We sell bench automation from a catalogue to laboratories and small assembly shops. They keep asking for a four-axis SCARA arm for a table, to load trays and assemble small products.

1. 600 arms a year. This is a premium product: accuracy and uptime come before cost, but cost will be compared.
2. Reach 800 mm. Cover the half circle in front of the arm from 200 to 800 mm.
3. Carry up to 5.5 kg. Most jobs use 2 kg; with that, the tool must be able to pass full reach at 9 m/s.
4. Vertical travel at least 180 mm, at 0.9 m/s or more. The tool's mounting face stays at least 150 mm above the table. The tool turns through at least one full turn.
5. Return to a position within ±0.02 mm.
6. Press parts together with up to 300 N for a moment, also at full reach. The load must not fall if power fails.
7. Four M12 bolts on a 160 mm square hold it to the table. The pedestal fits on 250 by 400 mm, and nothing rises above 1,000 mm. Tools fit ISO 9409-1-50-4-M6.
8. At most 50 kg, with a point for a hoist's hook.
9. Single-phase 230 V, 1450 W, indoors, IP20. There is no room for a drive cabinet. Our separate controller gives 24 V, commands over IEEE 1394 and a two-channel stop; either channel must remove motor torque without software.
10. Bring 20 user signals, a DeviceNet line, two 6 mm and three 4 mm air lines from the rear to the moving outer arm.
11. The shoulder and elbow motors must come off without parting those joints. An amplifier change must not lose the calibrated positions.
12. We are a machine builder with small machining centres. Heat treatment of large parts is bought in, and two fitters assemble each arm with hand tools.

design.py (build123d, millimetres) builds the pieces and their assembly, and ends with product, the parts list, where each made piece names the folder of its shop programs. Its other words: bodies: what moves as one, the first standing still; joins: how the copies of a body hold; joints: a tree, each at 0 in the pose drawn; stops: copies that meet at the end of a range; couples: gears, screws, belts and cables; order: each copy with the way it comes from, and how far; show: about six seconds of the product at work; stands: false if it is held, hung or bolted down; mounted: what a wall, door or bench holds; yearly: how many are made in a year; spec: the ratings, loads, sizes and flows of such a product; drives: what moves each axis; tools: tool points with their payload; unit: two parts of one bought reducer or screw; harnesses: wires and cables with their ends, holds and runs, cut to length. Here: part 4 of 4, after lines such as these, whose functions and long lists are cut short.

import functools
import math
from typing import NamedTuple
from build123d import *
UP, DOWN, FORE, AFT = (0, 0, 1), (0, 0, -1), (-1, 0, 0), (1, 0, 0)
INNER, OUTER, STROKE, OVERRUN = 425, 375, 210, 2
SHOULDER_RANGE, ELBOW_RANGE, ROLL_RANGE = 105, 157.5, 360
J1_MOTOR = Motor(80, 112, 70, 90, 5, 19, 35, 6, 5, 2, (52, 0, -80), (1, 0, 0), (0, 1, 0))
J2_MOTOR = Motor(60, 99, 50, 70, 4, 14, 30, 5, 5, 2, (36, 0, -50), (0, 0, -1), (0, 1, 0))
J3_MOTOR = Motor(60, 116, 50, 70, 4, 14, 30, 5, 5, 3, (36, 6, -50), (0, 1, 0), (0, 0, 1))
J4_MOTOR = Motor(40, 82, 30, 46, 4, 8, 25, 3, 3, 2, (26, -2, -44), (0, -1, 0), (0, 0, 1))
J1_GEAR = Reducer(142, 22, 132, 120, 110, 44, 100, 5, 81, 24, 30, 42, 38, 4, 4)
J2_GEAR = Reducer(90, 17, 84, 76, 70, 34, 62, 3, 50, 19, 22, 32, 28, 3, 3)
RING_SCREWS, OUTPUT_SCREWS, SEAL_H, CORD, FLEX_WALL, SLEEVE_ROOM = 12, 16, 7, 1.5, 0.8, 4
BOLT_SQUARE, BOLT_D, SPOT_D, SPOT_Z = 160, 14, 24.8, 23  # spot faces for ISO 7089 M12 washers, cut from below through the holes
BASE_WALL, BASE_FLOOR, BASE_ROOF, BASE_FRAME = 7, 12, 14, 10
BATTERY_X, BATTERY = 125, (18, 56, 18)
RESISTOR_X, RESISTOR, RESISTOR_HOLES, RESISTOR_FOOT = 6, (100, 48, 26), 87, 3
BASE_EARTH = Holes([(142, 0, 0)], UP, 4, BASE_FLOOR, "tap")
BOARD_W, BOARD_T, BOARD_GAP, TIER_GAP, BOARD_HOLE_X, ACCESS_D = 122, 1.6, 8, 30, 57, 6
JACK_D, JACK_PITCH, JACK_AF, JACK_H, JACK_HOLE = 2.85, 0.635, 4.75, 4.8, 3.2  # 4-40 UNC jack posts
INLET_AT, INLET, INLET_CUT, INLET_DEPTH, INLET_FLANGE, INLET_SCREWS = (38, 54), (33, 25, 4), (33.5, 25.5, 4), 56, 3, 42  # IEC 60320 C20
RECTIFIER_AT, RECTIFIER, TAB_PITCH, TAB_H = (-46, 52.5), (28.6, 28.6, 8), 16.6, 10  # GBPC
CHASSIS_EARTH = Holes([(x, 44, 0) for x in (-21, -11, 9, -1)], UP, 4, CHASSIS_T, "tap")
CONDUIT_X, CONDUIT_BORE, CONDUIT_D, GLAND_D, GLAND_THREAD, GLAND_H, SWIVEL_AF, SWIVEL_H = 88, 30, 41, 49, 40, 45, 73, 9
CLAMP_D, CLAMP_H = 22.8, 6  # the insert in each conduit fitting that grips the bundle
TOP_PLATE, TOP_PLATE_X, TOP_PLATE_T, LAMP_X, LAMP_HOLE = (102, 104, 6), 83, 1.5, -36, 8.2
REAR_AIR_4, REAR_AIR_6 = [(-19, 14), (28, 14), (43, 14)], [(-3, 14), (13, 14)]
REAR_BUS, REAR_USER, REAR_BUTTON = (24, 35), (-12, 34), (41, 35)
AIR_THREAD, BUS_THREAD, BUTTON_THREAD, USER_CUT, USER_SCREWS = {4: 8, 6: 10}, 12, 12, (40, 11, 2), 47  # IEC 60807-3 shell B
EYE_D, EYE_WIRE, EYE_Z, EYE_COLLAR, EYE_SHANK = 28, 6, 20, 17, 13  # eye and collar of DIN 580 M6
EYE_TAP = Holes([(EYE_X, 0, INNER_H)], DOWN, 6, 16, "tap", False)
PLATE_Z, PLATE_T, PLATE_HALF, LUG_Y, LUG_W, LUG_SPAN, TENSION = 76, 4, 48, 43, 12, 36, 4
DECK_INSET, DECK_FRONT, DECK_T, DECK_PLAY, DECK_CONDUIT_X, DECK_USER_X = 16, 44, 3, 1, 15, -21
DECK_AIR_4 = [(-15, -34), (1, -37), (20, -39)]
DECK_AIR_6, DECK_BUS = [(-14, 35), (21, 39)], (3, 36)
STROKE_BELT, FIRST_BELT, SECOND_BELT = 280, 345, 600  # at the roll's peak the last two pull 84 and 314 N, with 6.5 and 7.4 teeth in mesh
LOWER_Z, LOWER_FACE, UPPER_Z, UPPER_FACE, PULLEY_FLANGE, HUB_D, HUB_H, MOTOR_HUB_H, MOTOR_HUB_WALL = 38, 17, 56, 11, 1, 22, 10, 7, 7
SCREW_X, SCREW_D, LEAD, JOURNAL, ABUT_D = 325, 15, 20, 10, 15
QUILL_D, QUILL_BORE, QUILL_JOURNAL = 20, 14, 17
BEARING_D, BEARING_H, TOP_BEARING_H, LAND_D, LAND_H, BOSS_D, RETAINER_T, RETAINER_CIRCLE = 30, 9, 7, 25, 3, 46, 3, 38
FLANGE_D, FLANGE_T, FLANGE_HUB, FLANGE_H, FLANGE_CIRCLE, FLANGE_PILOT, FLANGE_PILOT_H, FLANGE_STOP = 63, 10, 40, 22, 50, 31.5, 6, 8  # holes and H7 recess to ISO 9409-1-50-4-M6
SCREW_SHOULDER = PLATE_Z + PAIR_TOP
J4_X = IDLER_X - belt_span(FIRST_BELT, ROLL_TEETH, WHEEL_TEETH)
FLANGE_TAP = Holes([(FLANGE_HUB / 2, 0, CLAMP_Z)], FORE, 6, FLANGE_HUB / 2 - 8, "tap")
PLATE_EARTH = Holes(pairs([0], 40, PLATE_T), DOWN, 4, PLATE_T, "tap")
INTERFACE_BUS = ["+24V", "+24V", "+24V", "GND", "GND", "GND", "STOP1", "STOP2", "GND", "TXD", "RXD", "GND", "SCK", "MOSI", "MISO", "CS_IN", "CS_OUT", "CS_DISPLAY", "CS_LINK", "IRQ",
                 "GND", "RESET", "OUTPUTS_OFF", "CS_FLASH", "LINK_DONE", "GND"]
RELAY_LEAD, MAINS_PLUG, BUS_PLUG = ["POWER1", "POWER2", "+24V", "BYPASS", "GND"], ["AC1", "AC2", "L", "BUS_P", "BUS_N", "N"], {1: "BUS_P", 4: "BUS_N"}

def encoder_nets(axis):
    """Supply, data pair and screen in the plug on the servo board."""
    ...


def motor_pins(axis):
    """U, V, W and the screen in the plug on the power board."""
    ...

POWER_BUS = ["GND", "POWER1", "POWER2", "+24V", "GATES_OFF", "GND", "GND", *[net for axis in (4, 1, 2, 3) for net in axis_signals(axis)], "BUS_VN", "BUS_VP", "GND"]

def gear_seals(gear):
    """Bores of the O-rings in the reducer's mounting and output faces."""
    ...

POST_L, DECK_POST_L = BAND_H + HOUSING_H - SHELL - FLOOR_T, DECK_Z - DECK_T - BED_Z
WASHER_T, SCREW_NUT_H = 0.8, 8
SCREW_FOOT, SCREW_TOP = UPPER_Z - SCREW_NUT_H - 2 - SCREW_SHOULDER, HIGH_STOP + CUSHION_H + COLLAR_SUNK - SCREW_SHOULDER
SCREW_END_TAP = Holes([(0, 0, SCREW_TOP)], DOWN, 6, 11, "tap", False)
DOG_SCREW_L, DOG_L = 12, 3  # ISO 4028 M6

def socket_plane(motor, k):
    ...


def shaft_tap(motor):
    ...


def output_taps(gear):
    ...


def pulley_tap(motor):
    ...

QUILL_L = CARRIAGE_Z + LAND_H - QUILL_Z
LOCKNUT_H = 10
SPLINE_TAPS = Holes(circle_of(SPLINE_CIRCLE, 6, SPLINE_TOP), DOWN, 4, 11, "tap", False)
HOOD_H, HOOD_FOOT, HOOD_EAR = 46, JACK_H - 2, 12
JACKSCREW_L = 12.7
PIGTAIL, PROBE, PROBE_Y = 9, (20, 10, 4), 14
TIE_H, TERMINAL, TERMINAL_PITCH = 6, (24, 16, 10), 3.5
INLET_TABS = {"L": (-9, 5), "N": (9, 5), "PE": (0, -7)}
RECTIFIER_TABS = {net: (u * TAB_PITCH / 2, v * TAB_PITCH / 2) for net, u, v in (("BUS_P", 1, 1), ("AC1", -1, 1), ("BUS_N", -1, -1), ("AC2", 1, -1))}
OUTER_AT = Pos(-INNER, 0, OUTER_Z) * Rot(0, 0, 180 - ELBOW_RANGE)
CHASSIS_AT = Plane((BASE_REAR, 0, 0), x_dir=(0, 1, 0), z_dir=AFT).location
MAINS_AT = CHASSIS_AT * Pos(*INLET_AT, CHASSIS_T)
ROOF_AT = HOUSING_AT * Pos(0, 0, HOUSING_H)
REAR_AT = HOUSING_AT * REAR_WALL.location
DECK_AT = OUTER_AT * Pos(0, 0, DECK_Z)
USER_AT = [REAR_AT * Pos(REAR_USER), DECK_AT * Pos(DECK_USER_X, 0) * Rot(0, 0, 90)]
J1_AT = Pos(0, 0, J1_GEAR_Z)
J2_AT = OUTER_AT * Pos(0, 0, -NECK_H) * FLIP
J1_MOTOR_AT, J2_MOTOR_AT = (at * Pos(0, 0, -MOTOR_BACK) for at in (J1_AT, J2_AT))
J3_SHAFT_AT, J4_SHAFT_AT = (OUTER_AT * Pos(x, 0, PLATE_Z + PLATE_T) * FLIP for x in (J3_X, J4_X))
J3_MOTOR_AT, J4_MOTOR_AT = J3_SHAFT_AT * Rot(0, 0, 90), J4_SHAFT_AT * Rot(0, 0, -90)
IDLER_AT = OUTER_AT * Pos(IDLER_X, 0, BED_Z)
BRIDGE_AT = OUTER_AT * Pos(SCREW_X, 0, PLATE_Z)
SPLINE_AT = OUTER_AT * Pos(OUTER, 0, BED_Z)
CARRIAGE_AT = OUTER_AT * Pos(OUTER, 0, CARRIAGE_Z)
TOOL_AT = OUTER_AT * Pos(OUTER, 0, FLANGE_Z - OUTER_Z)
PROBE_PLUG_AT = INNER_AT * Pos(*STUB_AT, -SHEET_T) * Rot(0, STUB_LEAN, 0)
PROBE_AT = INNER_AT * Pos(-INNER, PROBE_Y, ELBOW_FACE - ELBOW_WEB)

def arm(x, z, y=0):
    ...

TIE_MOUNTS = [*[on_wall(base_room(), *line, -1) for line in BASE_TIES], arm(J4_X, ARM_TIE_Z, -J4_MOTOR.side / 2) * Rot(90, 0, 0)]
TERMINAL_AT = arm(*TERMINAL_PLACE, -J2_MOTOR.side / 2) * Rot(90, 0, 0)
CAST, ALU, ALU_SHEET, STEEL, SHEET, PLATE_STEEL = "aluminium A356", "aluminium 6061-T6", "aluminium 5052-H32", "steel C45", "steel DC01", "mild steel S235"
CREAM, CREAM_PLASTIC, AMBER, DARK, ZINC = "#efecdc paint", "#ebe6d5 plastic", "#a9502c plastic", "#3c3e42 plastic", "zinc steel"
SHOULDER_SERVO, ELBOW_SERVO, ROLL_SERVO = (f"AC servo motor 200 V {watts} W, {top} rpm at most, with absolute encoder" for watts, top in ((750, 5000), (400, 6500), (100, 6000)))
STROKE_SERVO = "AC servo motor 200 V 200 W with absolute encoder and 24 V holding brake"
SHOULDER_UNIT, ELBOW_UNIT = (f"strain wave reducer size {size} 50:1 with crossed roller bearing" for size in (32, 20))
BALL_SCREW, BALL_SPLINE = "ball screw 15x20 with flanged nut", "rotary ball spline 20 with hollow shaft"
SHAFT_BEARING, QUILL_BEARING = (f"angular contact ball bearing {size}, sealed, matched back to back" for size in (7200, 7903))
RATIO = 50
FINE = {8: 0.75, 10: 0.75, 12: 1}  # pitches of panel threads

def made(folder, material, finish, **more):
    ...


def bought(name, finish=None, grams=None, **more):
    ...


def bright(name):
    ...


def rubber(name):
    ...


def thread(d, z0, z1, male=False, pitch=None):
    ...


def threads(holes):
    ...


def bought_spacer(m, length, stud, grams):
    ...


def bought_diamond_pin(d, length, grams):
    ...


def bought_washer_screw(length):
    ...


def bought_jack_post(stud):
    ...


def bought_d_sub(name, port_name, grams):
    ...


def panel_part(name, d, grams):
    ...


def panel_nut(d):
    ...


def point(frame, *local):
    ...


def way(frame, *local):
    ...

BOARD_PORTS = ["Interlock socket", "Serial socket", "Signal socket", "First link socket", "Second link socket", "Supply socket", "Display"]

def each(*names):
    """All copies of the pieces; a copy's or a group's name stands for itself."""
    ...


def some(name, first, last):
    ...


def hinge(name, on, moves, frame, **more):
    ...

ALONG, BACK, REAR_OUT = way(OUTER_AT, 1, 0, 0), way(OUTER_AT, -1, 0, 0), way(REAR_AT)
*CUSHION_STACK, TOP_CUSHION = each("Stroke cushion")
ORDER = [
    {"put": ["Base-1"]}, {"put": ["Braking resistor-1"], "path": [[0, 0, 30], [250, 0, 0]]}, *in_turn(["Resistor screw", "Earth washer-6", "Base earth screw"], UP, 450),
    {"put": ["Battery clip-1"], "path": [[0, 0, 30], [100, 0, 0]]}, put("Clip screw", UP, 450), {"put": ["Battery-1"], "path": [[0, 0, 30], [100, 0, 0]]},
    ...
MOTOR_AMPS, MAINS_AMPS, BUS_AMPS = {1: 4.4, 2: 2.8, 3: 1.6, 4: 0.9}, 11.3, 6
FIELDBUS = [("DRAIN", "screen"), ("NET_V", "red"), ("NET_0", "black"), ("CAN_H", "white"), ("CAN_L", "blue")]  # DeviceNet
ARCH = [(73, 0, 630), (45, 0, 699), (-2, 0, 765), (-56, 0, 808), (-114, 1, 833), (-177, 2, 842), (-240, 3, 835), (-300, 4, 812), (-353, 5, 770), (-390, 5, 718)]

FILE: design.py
DRIVE_LOOPS = {2: (230, (110, 15, 278), (108, 55, 305), (112, 25, 333)), 3: (260, (105, 15, 282), (118, 45, 312), (128, 28, 360)),
               4: (190, (110, -50, 292), (108, -48, 255), (118, -12, 255))}  # length and way
TOOL_LEADS = [(258, (-18, -9, 229), (-2, -30, 242), (21, -36, 243), (40, -32, 226), (41, -28, 195), (41, -28, 150), (0, -37, 110)),
              (230, (-18, -9, 225), (2, -29, 233), (28, -29, 225), (41, -22, 200), (41, -21, 140), (10, -34, 100))]  # length and way


def end(on, by, frame, at=(0, 0, 0), out=UP, **more):
    return {"on": on, "by": by, "at": point(frame, *at), "out": way(frame, *out), **more}


def plug(name, ref, **more):
    return {"board": f"{name} board-1", "ref": ref, **more}


def motor_ends(axis, name, motor, frame):
    ends = {f"drive {axis}": plug("Power", f"J{axis}")}
    for k, (kind, by) in enumerate([("motor", "Mini-Fit 2x3"), ("encoder", "Micro-Fit 2x4"), ("brake", "Micro-Fit 2x1")][:motor.sockets]):
        mouth = frame * socket_plane(motor, k).location
        ends[f"{kind} {axis}"] = end(f"{name} stator-1", by, mouth, row=way(mouth, 1, 0, 0), fitted_in_place=axis > 1)
    return ends


def motor_cable(axis):
    cores = zip([f"M{axis}_{phase}" for phase in "UVW"] + ["PE"], motor_pins(axis), "1235", ("red", "white", "black", "screen"))
    return {"kind": "3x0.75 screened cable 600 V" if axis == 1 else "3x0.5 screened robot cable 600 V", "from": f"drive {axis}", "to": f"motor {axis}",
            "cores": [[net, str(a), b, colour, MOTOR_AMPS[axis] * (net != "PE")] for net, a, b, colour in cores]}


def encoder_cable(axis):
    cores = list(zip(encoder_nets(axis), ("red", "black", "blue", "white", "screen")))
    return {"kind": "4x0.14 screened robot cable", "from": "feedback", "to": f"encoder {axis}",
            "cores": [[net, str(k + len(cores) * max(axis - 2, 0)), str(k), colour, 0.1] for k, (net, colour) in enumerate(cores, 1)]}


def backup_wires(*axes):
    return [[net, f"backup.{2 * k + n}", f"encoder {axis}.{6 + n}", f"AWG28 flex {colour}", 0.001] for k, axis in enumerate(axes) for n, net, colour in ((1, "BACKUP", "orange"), (2, "GND", "black"))]


def spades(on, frame, tabs, z):
    """Receptacles on a unit's 6.3 mm tabs, which start at z."""
    return end(on, "spade 6.3", frame, (0, 0, z - TAB_H), DOWN, row=(0, 1, 0), pins={net: point(frame, *p, z - TAB_H) for net, p in tabs.items()})


def mains_wire(net, to, colour):
    return [net, f"board.{MAINS_PLUG.index(net) + 1}", f"{to}.{net}", f"1.5 mm2 silicone 600 V {colour}", MAINS_AMPS]


def chassis_earth(k):
    return end(f"Chassis earth screw-{k}", "ring M4", CHASSIS_AT, CHASSIS_EARTH.at[k - 1], (0, 1, 0), row=FORE)


def fork(frame, at, along=DOWN, **more):
    return {"at": point(frame, *at), "along": way(frame, *along), **more}


def tie(k, bundle, sense=-1):
    return fork(TIE_MOUNTS[k - 1], (0, 0, TIE_H + bundle / 2 + 0.3), (sense, 0, 0), tie=f"Tie mount-{k}")


def deck_loop(name, at, length):
    """Hangs in a U from the conduit's mouth to a fitting on the deck."""
    return ["elbow", length, point(DECK_AT, (DECK_CONDUIT_X + at[0]) / 2, at[1] / 2, -40), name]


def ribbon(name, nets, lower, upper):
    return {"name": name, "after": "Board screw-1", "ends": {"a": plug(*lower, exit=UP), "b": plug(*upper, exit=DOWN)}, "runs": [["a", 13, "b"]],
            "cables": [{"kind": f"ribbon {len(nets)}-way", "from": "a", "to": "b", "cores": [[net, str(k), str(k), "grey", 0.3 if net in ("+24V", "GND") else 0.02] for k, net in enumerate(nets, 1)]}]}


WORLD = Location()
AIR = [(f"Small air fitting-{k + 1}", f"Small air fitting-{k + 4}", REAR_AIR_4[k], DECK_AIR_4[k], 4) for k in range(3)] + [(f"Large air fitting-{k + 1}", f"Large air fitting-{k + 3}", REAR_AIR_6[k], DECK_AIR_6[k], 6) for k in range(2)]
ARM_HARNESS = {
    "name": "Arm", "after": "Housing post-1",
    "ends": {
        **motor_ends(2, "Elbow", J2_MOTOR, J2_MOTOR_AT), **motor_ends(3, "Stroke", J3_MOTOR, J3_MOTOR_AT), **motor_ends(4, "Roll", J4_MOTOR, J4_MOTOR_AT),
        "feedback": plug("Servo", "J2"), "backup": plug("Backup", "J3"), "brake": plug("Servo", "J5"), "signals": plug("Servo", "J6"),
        "earth": chassis_earth(1),
        "arm earth": end("Arm earth screw-1", "ring M4", arm(J4_X, PLATE_Z), PLATE_EARTH.at[0], (-0.8, 0.6, 0), row=UP),
        "motor earth": end("Arm earth screw-2", "ring M4", arm(J4_X, PLATE_Z), PLATE_EARTH.at[1], FORE, row=UP),
        "lamp": end("Status lamp-1", "spade 2.8", ROOF_AT, (LAMP_X, 0, -18), DOWN, row=(0, 1, 0), pitch=5),
        "button": end("Brake button-1", "spade 2.8", REAR_AT, (*REAR_BUTTON, -12), DOWN, row=UP, pitch=5),
        "user in": end("User socket-1", "D-sub 25", USER_AT[0], (0, 0, -7), DOWN, row=(0, 1, 0), fitted_in_place=True),
        "user out": end("User socket-2", "D-sub 25", USER_AT[1], (0, 0, -7), DOWN, row=way(USER_AT[1], 1, 0, 0), exit=ALONG, fitted_in_place=True),
        "bus in": end("Fieldbus socket-1", "ferrule", REAR_AT, (*REAR_BUS, -12), DOWN, row=UP, pitch=1.8),
        "bus out": end("Fieldbus socket-2", "ferrule", DECK_AT, (*DECK_BUS, -12), DOWN, row=ALONG, pitch=1.8),
        **{f"air in {k}": end(rear, "fitting", REAR_AT, (*at, -12), DOWN) for k, (rear, _, at, _, _) in enumerate(AIR)},
        **{f"air out {k}": end(deck, "fitting", DECK_AT, (*at, -12), DOWN) for k, (_, deck, _, at, _) in enumerate(AIR)},
    },
    "holds": {
        "swivel": fork(ROOF_AT, (CONDUIT_X, 0, SWIVEL_H + GLAND_H - 12), UP, by="Swivel fitting-1", after="@swivel"),
        "deck": fork(DECK_AT, (DECK_CONDUIT_X, 0, GLAND_H - 14), by="Deck fitting-1", after="@deck"),
        "swivel clamp": fork(ROOF_AT, (CONDUIT_X, 0, TOP_PLATE_T + CLAMP_H / 2), UP, by="Swivel fitting-1", after="@swivel"),
        "deck clamp": fork(DECK_AT, (DECK_CONDUIT_X, 0, CLAMP_H / 2), by="Deck fitting-1", after="@deck"),
        "elbow": fork(DECK_AT, (DECK_CONDUIT_X, 0, -12)),
        "housing": fork(ROOF_AT, (CONDUIT_X, 0, -10)),
        "tower": tie(1, 17.2),
        "drives": fork(WORLD, (116, -13, 325)),
        "column": fork(WORLD, (100, -25, 255)),
        "wall": tie(2, 4.2),
        "roll motor": tie(5, 10.9, 1),
        "stroke motor": fork(OUTER_AT, (150, -36, 138), AFT),
    },
    "runs": [
        {"via": ["swivel", 792, *ARCH, "deck"], "cover": f"conduit {CONDUIT_BORE}"},
        ["deck", 28, "deck clamp", 15, "elbow"], ["swivel", 37.5, "swivel clamp", 14.5, "housing"],
        {"via": ["housing", 145, (118, -6, 436), "tower", 40, "drives", 74, "column"], "cover": "ties"},
        *[["housing", length, name] for name, length in (("lamp", 150), ("button", 95), ("user in", 80), ("bus in", 72))],
        *[["housing", length, f"air in {k}"] for k, length in enumerate((85, 90, 95, 82, 82))],
        *[["drives", length, *points, f"drive {axis}"] for axis, (length, *points) in DRIVE_LOOPS.items()],
        ["column", 140, (75, -10, 205), (95, 22, 203), "feedback"], *[["column", 150, name] for name in ("brake", "signals")], ["column", 165, "wall", 230, "earth"], ["wall", 130, "backup"],
        deck_loop("user out", (DECK_USER_X, 0), 70), deck_loop("bus out", DECK_BUS, 100), *[deck_loop(f"air out {k}", at, 82) for k, (*_, at, _) in enumerate(AIR)],
        *[["elbow", length, name] for name, length in (("motor 2", 90), ("encoder 2", 90), ("motor 4", 70), ("encoder 4", 75), ("arm earth", 100), ("motor earth", 110))],
        {"via": ["elbow", 90, "roll motor", 71, "stroke motor"], "cover": "ties"}, *[["stroke motor", length, f"{name} 3"] for name, length in (("motor", 70), ("encoder", 72), ("brake", 78))],
    ],
    "wires": [
        *[["PE", f"motor {axis}.4", "motor earth.1", "AWG20 flex green-yellow"] for axis in (2, 3, 4)], ["PE", "earth.1", "arm earth.1", "AWG16 flex green-yellow"],
        ["+24V", "brake.1", "brake 3.1", "AWG24 flex yellow", 0.35], ["BRAKE", "brake.2", "brake 3.2", "AWG24 flex blue", 0.35],
        ["+24V", "signals.1", "lamp.1", "AWG24 red", 0.02], ["LAMP", "signals.2", "lamp.2", "AWG24 orange", 0.02],
        ["BRAKE", "signals.3", "button.1", "AWG24 blue", 0.35], ["GND", "signals.4", "button.2", "AWG24 black", 0.35],
        *backup_wires(2, 3, 4), *[[f"USER{k}", f"user in.{k}", f"user out.{k}", "AWG26 flex " + ("white" if k % 2 else "grey"), 0.3] for k in range(1, 25)],
    ],
    "cables": [
        *map(motor_cable, (2, 3, 4)), *map(encoder_cable, (2, 3, 4)),
        {"kind": "4x0.14 screened robot cable", "from": "bus in", "to": "bus out", "cores": [[net, str(k), str(k), colour, 0.3] for k, (net, colour) in enumerate(FIELDBUS, 1)]},
        *[{"kind": "PU hose", "d": d, "from": f"air in {k}", "to": f"air out {k}"} for k, (*_, d) in enumerate(AIR)],
    ],
}
HARNESSES = [
    ARM_HARNESS,
    {"name": "Shoulder", "after": "Deck screw-1",
     "ends": {**motor_ends(1, "Shoulder", J1_MOTOR, J1_MOTOR_AT), "feedback": plug("Servo", "J1"), "backup": plug("Backup", "J4"), "earth": chassis_earth(2)},
     "holds": {"wall": tie(3, 2.4)}, "runs": [["motor 1", 225, "drive 1"], ["motor 1", 140, "wall", 230, (75, 10, 55), (125, -11, 55), "earth"], ["encoder 1", 215, "feedback"], ["encoder 1", 260, (65, -40, 70), "backup"]],
     "wires": [["PE", "motor 1.4", "earth.1", "AWG18 green-yellow"], *backup_wires(1)], "cables": [motor_cable(1), encoder_cable(1)]},
    {"name": "Base earth", "after": "Base earth screw-1",
     "ends": {"chassis": chassis_earth(4), "base": end("Base earth screw-1", "ring M4", Pos(0, 0, BASE_FLOOR), BASE_EARTH.at[0], (0, -1, 0), row=UP)},
     "runs": [["chassis", 150, (145, -3, 62), "base"]], "wires": [["PE", "chassis.1", "base.1", "1.5 mm2 flex green-yellow"]]},
    {"name": "Braking resistor", "after": "Deck screw-1",
     "ends": {"resistor": end("Braking resistor-1", "lead", Pos(RESISTOR_X, 0, BASE_FLOOR), (RESISTOR_HOLES / 2 - 7, -12, 13), AFT), "board": plug("Supply", "J3")},
     "holds": {"wall": tie(4, 6.9, 1)}, "runs": [["resistor", 130, "wall", 190, (80, -55, 125), (55, -40, 160), (75, -29, 185), "board"]],
     "cables": [{"kind": "2x1.5 silicone cable 600 V", "from": "resistor", "to": "board", "cores": [["BUS_P", "1", "1", "brown", 1.8], ["DUMP", "2", "2", "blue", 1.8]]}]},
    {"name": "Probe", "after": "Temperature probe-1",
     "ends": {"probe": end("Temperature probe-1", "lead", PROBE_AT, (PROBE[0] / 2, 0, -PROBE[2] / 2), AFT), "plug": end("Probe plug-1", "solder", PROBE_PLUG_AT, (0, 0, PIGTAIL), row=(0, 1, 0), pitch=2)},
     "runs": [{"via": ["probe", 110, "plug"], "cover": "twisted"}], "wires": [[f"PROBE{k}", f"probe.{k}", f"plug.{k}", f"AWG26 PTFE {colour}", 0.001] for k, colour in ((1, "red"), (2, "white"))]},
    {"name": "Battery", "after": "Backup screw-1",
     "ends": {"pack": end("Battery-1", "lead", WORLD, (BATTERY_X, -BATTERY[1] / 2, BASE_FLOOR + 14), (0, -1, 0)), "board": plug("Backup", "J1")},
     "runs": [{"via": ["pack", 60, "board"], "cover": "twisted"}], "wires": [["CELL1", "pack.1", "board.1", "AWG24 red", 0.01], ["GND", "pack.2", "board.2", "AWG24 black", 0.01]]},
    {"name": "Mains", "after": "Chassis earth screw-1",
     "ends": {"inlet": spades("Mains inlet-1", MAINS_AT, INLET_TABS, -INLET_DEPTH), "board": plug("Supply", "J1"), "chassis": chassis_earth(3),
              "rectifier": spades("Rectifier-1", CHASSIS_AT * Pos(RECTIFIER_AT), RECTIFIER_TABS, -RECTIFIER[2])},
     "runs": [*[{"via": [name, length, "board"], "cover": "sleeve"} for name, length in (("inlet", 85), ("rectifier", 100))], ["inlet", 115, "chassis"]],
     "wires": [mains_wire("L", "inlet", "brown"), mains_wire("N", "inlet", "blue"), ["PE", "inlet.PE", "chassis.1", "1.5 mm2 green-yellow"],
               *[mains_wire(net, "rectifier", colour) for net, colour in zip(RECTIFIER_TABS, ("red", "grey", "black", "white"))]]},
    {"name": "Bus link", "after": "Tier screw-1", "ends": {"a": plug("Supply", "J2"), "b": plug("Power", "J5")}, "runs": [["a", 175, "b"]],
     "cables": [{"kind": "2x1.5 cable 600 V", "from": "a", "to": "b", "cores": [[net, str(k), str(k), colour, BUS_AMPS] for (k, net), colour in zip(BUS_PLUG.items(), ("red", "black"))]}]},
    {"name": "Relay lead", "after": "Tier screw-1", "ends": {"a": plug("Servo", "J7"), "b": plug("Supply", "J4")}, "runs": [{"via": ["a", 75, "b"], "cover": "sleeve"}],
     "wires": [[net, f"a.{k}", f"b.{k}", f"AWG26 {colour}", 0.06] for k, (net, colour) in enumerate(zip(RELAY_LEAD, ("yellow", "orange", "red", "blue", "black")), 1)]},
    {"name": "Tool leads", "after": "User plug-1",
     "ends": {"plug": end("User socket-2", "D-sub 25", USER_AT[1], (0, 0, HOOD_H + 3), drawn="User plug-1"),
              **{f"tool {k}": end("Tool terminal-1", "spring", TERMINAL_AT, ((3 * k - 1.5) * TERMINAL_PITCH, TERMINAL[1] / 2, 6), (0, 1, 0), row=ALONG, pitch=TERMINAL_PITCH) for k in (0, 1)}},
     "runs": [{"via": ["plug", length, *[point(OUTER_AT, *p) for p in points], f"tool {k}"], "cover": "grey sleeve", "dressed": True} for k, (length, *points) in enumerate(TOOL_LEADS)],
     "cables": [{"kind": "3x0.14 cable", "d": 3.2, "from": "plug", "to": f"tool {k}", "cores": [[f"USER{3 * k + n}", str(3 * k + n), str(n), colour, 0.3] for n, colour in enumerate(("brown", "blue", "black"), 1)]} for k in (0, 1)]},
    ribbon("Interface ribbon", INTERFACE_BUS, ("Interface", "J8"), ("Servo", "J8")),
    ribbon("Power ribbon", POWER_BUS, ("Servo", "J9"), ("Power", "J6")),
]

product = {
    "name": "Four-axis SCARA robot, 800 mm reach",
    "yearly": 600,
    "pieces": {
        "Base": made("base", CAST, CREAM),
        "Shoulder buffer": made("shoulder_buffer", "TPU", AMBER),
        "Buffer screw": bright("ISO7380 M5x10"),
        "Front bracket": made("front_bracket", SHEET, ZINC),
        "Bracket screw": bought("ISO4762 M4x10"),
        "Drive seat": made("drive_seat", ALU, "aluminium"),
        "Shoulder stator": bought(SHOULDER_SERVO, "black paint", 1750),
        "Shoulder rotor": bought(SHOULDER_SERVO, "steel", 550, threads=threads(shaft_tap(J1_MOTOR))),
        "Shoulder motor screw": bought("ISO4762 M5x16"),
        "Shoulder lip seal": rubber("shaft seal 30x42x7"),
        "Shoulder adapter": made("shoulder_adapter", STEEL, "blackened steel"),
        "Shoulder centre screw": bought("ISO4762 M5x25"),
        "Shoulder flexspline": bought(SHOULDER_UNIT, "steel", 1250),
        "Shoulder circular spline": bought(SHOULDER_UNIT, "steel", 1400, threads=threads(output_taps(J1_GEAR))),
        "Shoulder wave generator": bought(SHOULDER_UNIT, "steel", 330),
        "Shoulder wave screw": bought("ISO4762 M4x12"),
        "Shoulder ring screw": bought("ISO4762 M5x45"),
        "Seat screw": bought("ISO4762 M4x30"),
        "Seat dowel": bought_diamond_pin(4, 28, 2.5),
        "Shoulder dowel": bought_diamond_pin(4, 14, 1.1),
        "Shoulder output screw": bought("ISO4762 M5x20"),
        "Shoulder flange seal": bought(f"ORING {gear_seals(J1_GEAR)[0]}x{CORD}"),
        "Shoulder output seal": bought(f"ORING {gear_seals(J1_GEAR)[1]}x{CORD}"),
        "Elbow stator": bought(ELBOW_SERVO, "black paint", 930),
        "Elbow rotor": bought(ELBOW_SERVO, "steel", 270, threads=threads(shaft_tap(J2_MOTOR))),
        "Elbow motor screw": bought("ISO4762 M4x16"),
        "Elbow lip seal": rubber("shaft seal 22x32x7"),
        "Elbow adapter": made("elbow_adapter", STEEL, "blackened steel"),
        "Elbow centre screw": bought("ISO4762 M5x25"),
        "Elbow flexspline": bought(ELBOW_UNIT, "steel", 360),
        "Elbow circular spline": bought(ELBOW_UNIT, "steel", 370, threads=threads(output_taps(J2_GEAR))),
        "Elbow wave generator": bought(ELBOW_UNIT, "steel", 90),
        "Elbow wave screw": bought("ISO4762 M3x12"),
        "Elbow ring screw": bought("ISO4762 M3x25"),
        "Elbow dowel": bought_diamond_pin(3, 14, 0.6),
        "Shaft spacer": made("shaft_spacer", STEEL, "blackened steel"),
        "Elbow output screw": bought("ISO4762 M3x16"),
        "Elbow flange seal": bought(f"ORING {gear_seals(J2_GEAR)[0]}x{CORD}"),
        "Elbow output seal": bought(f"ORING {gear_seals(J2_GEAR)[1]}x{CORD}"),
        "Inner link": made("inner_link", CAST, CREAM),
        "Access plug": bought("ISO4026 M12x10"),
        "Shoulder cap": made("shoulder_cap", ALU_SHEET, CREAM),
        "Cap screw": bright("ISO7380 M3x8"),
        "Belly cover": made("belly_cover", ALU_SHEET, CREAM),
        "Belly screw": bright("ISO7380 M4x10"),
        "Badge": made("badge", ALU_SHEET, "aluminium"),
        "Buffer post": made("buffer_post", ALU, CREAM),
        "Elbow buffer": made("elbow_buffer", "TPU", AMBER),
        "Post screw": bought("ISO4762 M6x40"),
        "Eyebolt": bought("eyebolt M6x13, 75 kg", ZINC, 25, threads=[thread(EYE_TAP.d, 0, -EYE_SHANK, True)]),
        "Grommet": rubber("grommet 8x5"),
        "Probe plug": bought("moulded M12 plug on a pigtail", DARK, 18),
        "Temperature probe": bought("stick-on Pt100 temperature probe with leads", "red rubber", 3),
        "Outer link": made("outer_link", CAST, CREAM),
        "Spline bearing": bought(BALL_SPLINE, "steel", 190),
        "Spline nut": bought(BALL_SPLINE, "steel", 520, threads=threads(SPLINE_TAPS)),
        "Quill": bought(BALL_SPLINE, "steel", 510, threads=[thread(QUILL_JOURNAL, QUILL_L + 2 * TOP_BEARING_H - 2, QUILL_L + 2 * TOP_BEARING_H + LOCKNUT_H + 1, True)]),
        "Spline screw": bought("ISO4762 M4x16"),
        "Quill pulley": made("quill_pulley", ALU, "aluminium"),
        "Quill pulley screw": bought("ISO4762 M4x30"),
        "Tool flange": made("tool_flange", STEEL, "blackened steel"),
        "Flange set screw": bought("dog point set screw ISO 4028 M6x12", "blackened steel", 1.7, threads=[thread(FLANGE_TAP.d, 0, DOG_L - DOG_SCREW_L, True)]),
        "Flange clamp": made("flange_clamp", STEEL, "blackened steel"),
        "Flange clamp screw": bought("ISO4762 M4x16"),
        "Idler housing": made("idler_housing", ALU, "aluminium"),
        "Idler housing screw": bought_washer_screw(16),
        "Idler shaft": made("idler_shaft", STEEL, "blackened steel"),
        "Idler key": bought("parallel key DIN 6885 A 3x3x28", "steel", 1.9),
        "Idler pinion": bought("timing pulley 16-5M-15, bore 10 with keyway", "aluminium", 20),
        "Idler pulley": made("idler_pulley", ALU, "aluminium"),
        "Hub set screw": bought("ISO4026 M4x6"),
        "Idler washer": bought("large washer ISO 7093 M5", ZINC, 1.5),
        "Idler end screw": bought("ISO4762 M5x10"),
        "Screw bridge": made("screw_bridge", ALU, "aluminium"),
        "Bridge screw": bought("ISO4762 M4x16"),
        "Bridge dowel": bought("ISO2338 4x14"),
        "Bridge pin": bought_diamond_pin(4, 14, 1.1),
        "Shaft bearing inner": bought(SHAFT_BEARING, "steel", 9),
        "Shaft bearing outer": bought(SHAFT_BEARING, "steel", 23),
        "Quill bearing inner": bought(QUILL_BEARING, "steel", 8),
        "Quill bearing outer": bought(QUILL_BEARING, "steel", 10),
        "Bearing retainer": made("bearing_retainer", SHEET, ZINC),
        "Retainer screw": bright("ISO7380 M3x8"),
        "Ball screw": bought(BALL_SCREW, "steel", 430, threads=[thread(JOURNAL, SCREW_FOOT, UPPER_Z + 2 - SCREW_SHOULDER, True), *threads(SCREW_END_TAP)]),
        "Ball nut": bought(BALL_SCREW, "steel", 250),
        "Ball nut screw": bought("ISO4762 M4x20"),
        "Screw pulley": made("screw_pulley", ALU, "aluminium"),
        "Screw locknut": bought("self-locking bearing locknut M10x1", "blackened steel", 9, threads=[thread(JOURNAL, 0, SCREW_NUT_H)]),
        "Stroke stop": made("stroke_stop", STEEL, "blackened steel"),
        "Stroke collar": made("stroke_collar", STEEL, "blackened steel"),
        "Collar screw": bought("ISO4762 M6x16"),
        "Stroke cushion": made("stroke_cushion", "rubber NBR", "black rubber"),
        "Connecting plate": made("connecting_plate", ALU, "aluminium"),
        "Quill locknut": bought("self-locking bearing locknut M17x1", "blackened steel", 22, threads=[thread(QUILL_JOURNAL, 0, LOCKNUT_H)]),
        "Stroke motor plate": made("stroke_motor_plate", PLATE_STEEL, ZINC),
        "Stroke stator": bought(STROKE_SERVO, "black paint", 1080),
        "Stroke rotor": bought(STROKE_SERVO, "steel", 220, threads=threads(shaft_tap(J3_MOTOR))),
        "Stroke motor screw": bought("ISO4762 M4x12"),
        "Stroke motor pulley": bought("timing pulley 20-5M-09, bore 14 with keyway", "aluminium", 30, threads=threads(pulley_tap(J3_MOTOR))),
        "Stroke set screw": bought("ISO4026 M4x6"),
        "Stroke end washer": bought("mudguard washer M5 x 20", ZINC, 3.4),
        "Stroke end screw": bought("ISO4762 M5x12"),
        "Stroke plate screw": bought_washer_screw(12),
        "Roll motor plate": made("roll_motor_plate", PLATE_STEEL, ZINC),
        "Roll stator": bought(ROLL_SERVO, "black paint", 380),
        "Roll rotor": bought(ROLL_SERVO, "steel", 90, threads=threads(shaft_tap(J4_MOTOR))),
        "Roll motor screw": bought("ISO4762 M4x12"),
        "Roll motor pulley": bought("timing pulley 20-3M-09, bore 8 with keyway", "aluminium", 14, threads=threads(pulley_tap(J4_MOTOR))),
        "Roll set screw": bought("ISO4026 M4x6"),
        "Roll end washer": bought("mudguard washer M3 x 12", ZINC, 0.8),
        "Roll end screw": bought("ISO4762 M3x8"),
        "Roll plate screw": bought_washer_screw(12),
        "Stroke belt": rubber(f"timing belt {STROKE_BELT}-5M-9"),
        "First roll belt": rubber(f"timing belt {FIRST_BELT}-3M-9, high-power grade"),
        "Second roll belt": rubber(f"timing belt {SECOND_BELT}-5M-15, high-power grade"),
        "Deck post": bought_spacer(4, DECK_POST_L, 8, 62),
        "Connector deck": made("connector_deck", SHEET, ZINC),
        "Deck screw": bright("ISO7380 M4x8"),
        "Main seam strip": made("main_seam_strip", "rubber EPDM", "#4a5578 plastic"),
        "Elbow seam strip": made("elbow_seam_strip", "rubber EPDM", "#4a5578 plastic"),
        "Main cover": made("main_cover", "PC-ABS", CREAM_PLASTIC),
        "Main cover screw": bright("ISO7380 M4x10"),
        "Elbow cover": made("elbow_cover", "PC-ABS", CREAM_PLASTIC),
        "Elbow cover screw": bright("ISO7380 M4x10"),
        "Cover clip": bought("self-adhesive cable clip 4 mm", "#d9d29a plastic", 0.5, material="PA6"),
        "Grey plate spacer": bought("spacer 12 x 4.3 x 3", DARK, 0.4, material="PA6"),
        "Grey plate": made("grey_plate", ALU, "#b4b4bb paint"),
        "Grey plate screw": bright("ISO7380 M4x12"),
        "Housing floor": made("housing_floor", ALU, "#36426f paint"),
        "Floor screw": bought("ISO4762 M6x20"),
        "Housing post": bought_spacer(4, POST_L, 6, 25),
        "Cable housing": made("cable_housing", "PC-ABS", CREAM_PLASTIC),
        "Top plate": made("top_plate", SHEET, CREAM),
        "Top plate screw": bright("ISO7380 M4x12"),
        "Status lamp": bought("panel lamp, amber LED 24 V 0.4 W, with 2.8 mm tabs", "#77736c plastic", 4, threads=[thread(8, 0, -14, True, FINE[8])]),
        "Lamp nut": panel_nut(8),
        "Swivel fitting": bought("M40 fitting for 40 mm conduit, on a swivel flange, with cable clamp", DARK, 90, material="PA6", threads=[thread(GLAND_THREAD, 0, -10, True, 1.5)]),
        "Deck fitting": bought("swivelling M40 fitting for 40 mm conduit, with cable clamp", DARK, 55, material="PA6", threads=[thread(GLAND_THREAD, 0, -10, True, 1.5)]),
        "Fitting nut": bought("locknut M40x1.5", DARK, 6, material="PA6", threads=[thread(GLAND_THREAD, 0, 6, pitch=1.5)]),
        "Small air fitting": panel_part("bulkhead push-in fitting 4 mm", AIR_THREAD[4], 8),
        "Small air nut": panel_nut(AIR_THREAD[4]),
        "Large air fitting": panel_part("bulkhead push-in fitting 6 mm", AIR_THREAD[6], 11),
        "Large air nut": panel_nut(AIR_THREAD[6]),
        "Fieldbus socket": panel_part("M12 panel socket, 5 poles, for crimp contacts that clip in from behind", BUS_THREAD, 14),
        "Fieldbus nut": panel_nut(BUS_THREAD),
        "Brake button": panel_part("push button 12 mm, 24 V 2 A, with 2.8 mm tabs", BUTTON_THREAD, 8),
        "Button nut": panel_nut(BUTTON_THREAD),
        "User socket": bought("D-sub 25 panel feed-through, socket outside and pins inside", "steel", 16),
        "Socket post": bought_jack_post(8),
        "Socket nut": bought("small pattern nut 4-40", "chrome", 0.3, threads=[thread(JACK_D, 0, 2.4, pitch=JACK_PITCH)]),
        "User plug": bought("D-sub 25 plug with hood", "#cfccc2 plastic", 30),
        "Jackscrew": bought("socket head jackscrew 4-40 x 1/2", "chrome", 0.8, threads=[thread(JACK_D, 0, -JACKSCREW_L, True, JACK_PITCH)]),
        "Tie mount": bought("self-adhesive cable tie mount 19 x 19", "white plastic", 1, material="PA6"),
        "Tool terminal": bought("spring terminal block, 6 poles, for the tool", "grey plastic", 6, material="PA6"),
        "Braking resistor": bought("braking resistor 47 ohm, 150 W on a heat sink, in an aluminium case, with thermal cut-out and lead", "aluminium", 190),
        "Resistor screw": bought("ISO4762 M4x10"),
        "Battery clip": bought("battery clip", "black plastic", 9, material="PA6"),
        "Clip screw": bright("ISO7380 M4x10"),
        "Battery": bought("encoder backup battery pack 3.6 V, primary, with protection diode", "#2a5db0 plastic", 25),
        "Backup spacer": bought_spacer(3, BOARD_GAP, 6, 1.6),
        "Backup board": made("backup_board", "FR4", "green plastic"),
        "Backup screw": bright("ISO7380 M3x6"),
        "Amplifier chassis": made("amplifier_chassis", CAST, "#14191c paint"),
        "Chassis screw": bought("ISO4762 M6x20"),
        "Hook plate": made("hook_plate", SHEET, ZINC),
        "Hook screw": bright("ISO7380 M4x10"),
        "Lift pin": bought("ISO2338 6x14"),
        "Interface panel": made("interface_panel", SHEET, ZINC),
        "Panel screw": bright("ISO7380 M3x8"),
        "Panel post": bought_jack_post(6),
        "Mains inlet": bought("mains inlet IEC 60320 C20, 250 V 16 A, with EMC filter (common-mode choke, X2 and Y2 capacitors)", "black plastic", 95),
        "Inlet screw": bright("ISO7380 M3x10"),
        "Rectifier": bought("bridge rectifier GBPC3510, 1000 V 35 A, insulated case", "black plastic", 17),
        "Rectifier screw": bought("ISO4762 M5x16"),
        "Board spacer": bought_spacer(3, BOARD_GAP, 6, 1.6),

        "Interface board": made("interface_board", "FR4", "green plastic"),
        "Servo board": made("servo_board", "FR4", "green plastic"),
        "Power board": made("power_board", "FR4", "green plastic"),
        "Board screw": bright("ISO7380 M3x6"),
        "Tier spacer": bought_spacer(3, TIER_GAP, 6, 6),
        "Supply board": made("supply_board", "FR4", "green plastic"),
        "Tier screw": bright("ISO7380 M3x6"),
        "Inverter module": bought("three-phase inverter module STGIPS20K60, 600 V, 18 A and 40 A at its peak", "black plastic", 14),
        "Module screw": bright("ISO7380 M3x10"),
        "Interlock socket": bought_d_sub("D-sub 9 board socket", "interlock", 9),
        "Serial socket": bought_d_sub("D-sub 9 board plug", "serial", 9),
        "Signal socket": bought_d_sub("high-density D-sub 26 board socket", "io", 12),
        "First link socket": bought("IEEE 1394 board socket, in", "steel", 4),
        "Second link socket": bought("IEEE 1394 board socket, out", "steel", 4),
        "Supply socket": bought("board header 2 poles 24 V 8 A", "green plastic", 4),
        "Display": bought("two-character LED display", "#401010 plastic", 4),
        "Chassis earth screw": bought("ISO4762 M4x8"),
        "Base earth screw": bought("ISO4762 M4x8"),
        "Arm earth screw": bought("ISO4762 M4x6"),
        "Earth stud": bought("ISO4762 M4x8"),
        "Earth washer": bought("toothed lock washer DIN 6798 M4", ZINC, 0.2),
    },
    "bodies": {
        "base": each("Base", "Shoulder buffer", "Buffer screw", "Front bracket", "Bracket screw", "Drive seat", "Shoulder stator", "Shoulder motor screw",
            "Shoulder lip seal", "Shoulder flexspline", "Shoulder ring screw", "Seat screw", "Seat dowel", "Shoulder flange seal", "Housing floor", "Floor screw", "Housing post", "Cable housing",
            "Top plate", "Top plate screw", "Status lamp", "Lamp nut", "Swivel fitting", "Fitting nut-1", *some("Small air fitting", 1, 3), *some("Small air nut", 1, 3),
            *some("Large air fitting", 1, 2), *some("Large air nut", 1, 2), "Fieldbus socket-1", "Fieldbus nut-1", "Brake button", "Button nut", "User socket-1",
            *some("Socket post", 1, 2), *some("Socket nut", 1, 2), *some("Tie mount", 1, 4), "Braking resistor", "Resistor screw", "Battery clip", "Clip screw",
            "Battery", "Amplifier chassis", "Chassis screw", "Hook plate", "Hook screw", "Interface panel", "Panel screw", "Mains inlet", "Inlet screw", "Board spacer",
            "Interface board", "Servo board", "Power board", "Board screw", "Inverter module", "Module screw", "Interlock socket", "Serial socket", "Signal socket",
            "First link socket", "Second link socket", "Supply socket", "Display", "Chassis earth screw", "Base earth screw", "Earth stud", *some("Earth washer", 1, 6),
            "Backup spacer", "Backup board", "Backup screw", "Lift pin", "Panel post", "Rectifier", "Rectifier screw", "Tier spacer", "Supply board", "Tier screw"),
        "shoulder rotor": each("Shoulder rotor", "Shoulder adapter", "Shaft spacer-1", "Shoulder centre screw", "Shoulder wave generator", "Shoulder wave screw"),
        "inner": each("Shoulder circular spline", "Shoulder output screw", "Shoulder output seal", "Elbow circular spline", "Elbow output screw", "Elbow output seal",
            "Inner link", "Shoulder cap", "Cap screw", "Belly cover", "Belly screw", "Badge", "Buffer post", "Elbow buffer", "Post screw", "Eyebolt", "Grommet", "Probe plug",
            "Temperature probe", "Shoulder dowel", "Elbow dowel-2", "Access plug"),
        "outer": each("Elbow stator", "Elbow motor screw", "Elbow lip seal", "Elbow flexspline", "Elbow ring screw", "Elbow dowel-1", "Elbow flange seal", "Outer link", "Spline bearing",
            "Spline screw", "Idler housing", "Idler housing screw", "Screw bridge", "Bridge screw", "Bridge dowel", "Bridge pin", "Shaft bearing outer", "Bearing retainer-1",
            *some("Retainer screw", 1, 8), "Stroke stop", *CUSHION_STACK, "Stroke motor plate", "Stroke stator", "Stroke motor screw", "Stroke plate screw",
            "Roll motor plate", "Roll stator", "Roll motor screw", "Roll plate screw", "Stroke belt", "First roll belt", "Second roll belt", "Deck post", "Connector deck",
            "Deck screw", "Main seam strip", "Elbow seam strip", "Main cover", "Main cover screw", "Elbow cover", "Elbow cover screw", "Cover clip", "Grey plate spacer",
            "Grey plate", "Grey plate screw", "Deck fitting", "Fitting nut-2", *some("Small air fitting", 4, 6), *some("Small air nut", 4, 6),
            *some("Large air fitting", 3, 4), *some("Large air nut", 3, 4), "Fieldbus socket-2", "Fieldbus nut-2", "User socket-2", *some("Socket post", 3, 4),
            *some("Socket nut", 3, 4), "User plug", "Jackscrew", "Tie mount-5", "Tool terminal", "Arm earth screw", *some("Earth washer", 7, 8)),
        "elbow rotor": each("Elbow rotor", "Elbow adapter", "Shaft spacer-2", "Elbow centre screw", "Elbow wave generator", "Elbow wave screw"),
        "spline nut": each("Spline nut", "Quill pulley", "Quill pulley screw"),
        "quill": each("Quill", "Tool flange", "Flange set screw", "Flange clamp", "Flange clamp screw", "Quill bearing inner", "Quill locknut"),
        "idler": each("Idler shaft", "Idler key", "Idler pinion", "Idler pulley", "Idler washer", "Idler end screw", *some("Shaft bearing inner", 1, 2)),
        "screw": each("Hub set screw", *some("Shaft bearing inner", 3, 4), "Ball screw", "Screw pulley", "Screw locknut", "Stroke collar", "Collar screw",
            TOP_CUSHION),
        "carriage": each("Quill bearing outer", "Bearing retainer-2", *some("Retainer screw", 9, 12), "Ball nut", "Ball nut screw", "Connecting plate"),
        "stroke rotor": each("Stroke rotor", "Stroke motor pulley", "Stroke set screw", "Stroke end washer", "Stroke end screw"),
        "roll rotor": each("Roll rotor", "Roll motor pulley", "Roll set screw", "Roll end washer", "Roll end screw"),
    },
    "joins": [
        *[[badge, "Inner link-1", "glue"] for badge in each("Badge")],
        *[[mount, "Base-1", "glue"] for mount in some("Tie mount", 1, 4)], ["Tie mount-5", "Roll stator-1", "glue"], ["Tool terminal-1", "Elbow stator-1", "glue"],
        ["Cover clip-1", "Main cover-1", "glue"], ["Cover clip-2", "Elbow cover-1", "glue"],
        ["Main seam strip-1", "Main cover-1", "glue"], ["Elbow seam strip-1", "Elbow cover-1", "glue"], ["Temperature probe-1", "Inner link-1", "glue"],
        *[[cushion, under, "glue"] for cushion, under in zip(CUSHION_STACK, ["Stroke stop-1", *CUSHION_STACK])],
        [TOP_CUSHION, "Stroke collar-1", "glue"], ["Elbow buffer-1", "Buffer post-1", "press"],
        *[[module, "Power board-1", "solder"] for module in each("Inverter module")],
        *[[socket, "Interface board-1", "solder"] for socket in each(*BOARD_PORTS)],
        ["Shoulder lip seal-1", "Drive seat-1", "press"], ["Elbow lip seal-1", "Outer link-1", "press"],  # drawn as fitted, without their 0.2 of oversize
        ["Seat dowel-1", "Drive seat-1", "press"], ["Shoulder dowel-1", "Shoulder circular spline-1", "press"], ["Elbow dowel-2", "Elbow circular spline-1", "press"],
        *[[pin, "Outer link-1", "press"] for pin in each("Elbow dowel-1", "Bridge dowel", "Bridge pin")],  # the dowels are m6, drawn without their 0.01 of oversize
        *[[pin, "Amplifier chassis-1", "press"] for pin in each("Lift pin")], ["Flange clamp-1", "Quill-1", "clamp"],
        ["Battery clip-1", "Battery-1", "clamp"], ["Probe plug-1", "Grommet-1", "press"],
        ["Grommet-1", "Belly cover-1", "press"],  # buttoned in by its two lips
    ],
    # With the elbow fully folded, the controller limits the shoulder so that the quill stays off the base.
    "joints": [
        hinge("shoulder", "base", "inner", J1_AT, range=[-SHOULDER_RANGE, SHOULDER_RANGE]),
        hinge("elbow", "inner", "outer", J2_AT, range=[0, 2 * ELBOW_RANGE]),  # from folded to one side, through straight, to folded to the other
        {"name": "stroke", "type": "slide", "on": "outer", "moves": "carriage", "at": point(CARRIAGE_AT), "axis": UP, "range": [-STROKE - OVERRUN, OVERRUN]},  # cushion to cushion
        hinge("roll", "carriage", "quill", CARRIAGE_AT, range=[-ROLL_RANGE, ROLL_RANGE]),
        hinge("shoulder rotor", "base", "shoulder rotor", J1_AT),
        hinge("elbow rotor", "outer", "elbow rotor", J2_AT),
        hinge("screw", "outer", "screw", BRIDGE_AT),
        hinge("stroke rotor", "outer", "stroke rotor", J3_SHAFT_AT),
        hinge("spline nut", "outer", "spline nut", SPLINE_AT),
        hinge("idler", "outer", "idler", IDLER_AT),
        hinge("roll rotor", "outer", "roll rotor", J4_SHAFT_AT),
    ],
    "stops": [{"joint": "stroke", "at": -STROKE - OVERRUN, "between": ["Ball nut-1", CUSHION_STACK[-1]]}, {"joint": "stroke", "at": OVERRUN, "between": ["Ball nut-1", TOP_CUSHION]}],
    "couples": [
        {"follows": "shoulder rotor", "drive": "shoulder", "ratio": RATIO + 1, "between": ["Shoulder wave generator-1", "Shoulder circular spline-1"], "unit": True},
        {"follows": "elbow rotor", "drive": "elbow", "ratio": -RATIO - 1, "between": ["Elbow wave generator-1", "Elbow circular spline-1"], "unit": True},
        {"follows": "screw", "drive": "stroke", "ratio": -360 / LEAD, "between": ["Ball screw-1", "Ball nut-1"], "unit": True},
        {"follows": "stroke rotor", "drive": "screw", "between": ["Stroke motor pulley-1", "Screw pulley-1"], "belt": "Stroke belt-1"},
        {"follows": "spline nut", "drive": "roll", "ratio": 1, "between": ["Spline nut-1", "Quill-1"], "unit": True},
        {"follows": "idler", "drive": "spline nut", "between": ["Idler pinion-1", "Quill pulley-1"], "belt": "Second roll belt-1"},
        {"follows": "roll rotor", "drive": "idler", "between": ["Roll motor pulley-1", "Idler pulley-1"], "belt": "First roll belt-1"},
    ],
    # Motors give 2.39, 1.27, 0.64 and 0.32 N m, and three times that at their peak. The reducers set the first two peaks and the elbow's
    # rating (their highest mean torque); the amplifier's current limits set the last two peaks.
    # With the rated 2 kg the shoulder's top speed loads the elbow with 62 N m; with more, the controller lowers speed and acceleration to keep it under 73.
    "drives": [
        {"joint": "shoulder", "by": ["Shoulder stator-1", "Shoulder rotor-1"], "rated": 95, "peak": 280, "speed": 386},
        {"joint": "elbow", "by": ["Elbow stator-1", "Elbow rotor-1"], "rated": 44, "peak": 73, "speed": 720},
        {"joint": "stroke", "by": ["Stroke stator-1", "Stroke rotor-1"], "rated": 170, "peak": 300, "speed": 1100, "brake": True},
        {"joint": "roll", "by": ["Roll stator-1", "Roll rotor-1"], "rated": 4.2, "peak": 12, "speed": 1200},
    ],
    "tools": [{"on": "Tool flange-1", "at": point(TOOL_AT), "payload_kg": 5.5}],
    "harnesses": HARNESSES,
    "order": ORDER,
    "show": [
        {"move": {"shoulder": 55, "elbow": 200}, "seconds": 1.4},
        {"move": {"stroke": -200, "roll": 90}, "seconds": 0.7},
        {"move": {"stroke": -20}, "seconds": 0.5},
        {"move": {"shoulder": -55, "elbow": 110, "roll": -180}, "seconds": 1.4},
        {"move": {"stroke": -200}, "seconds": 0.6},
        {"move": {"stroke": 0}, "seconds": 0.5},
        {"move": {"shoulder": 0, "elbow": 0, "roll": 0}, "seconds": 1.1},
    ],
    "stands": False,
    "mounted": ["Base-1"],
    "spec": {"grams": 43000, "volts": 230, "watts": 1450, "ip": 20, "mates": [["Base-1", f"holes {BOLT_SQUARE}"], ["Tool flange-1", f"PCD {FLANGE_CIRCLE}"]],
             "loads": [{"on": "Tool flange-1", "newtons": 300, "way": UP, "at": point(TOOL_AT)}, {"on": "Eyebolt-1", "newtons": 430, "way": UP}]},
}
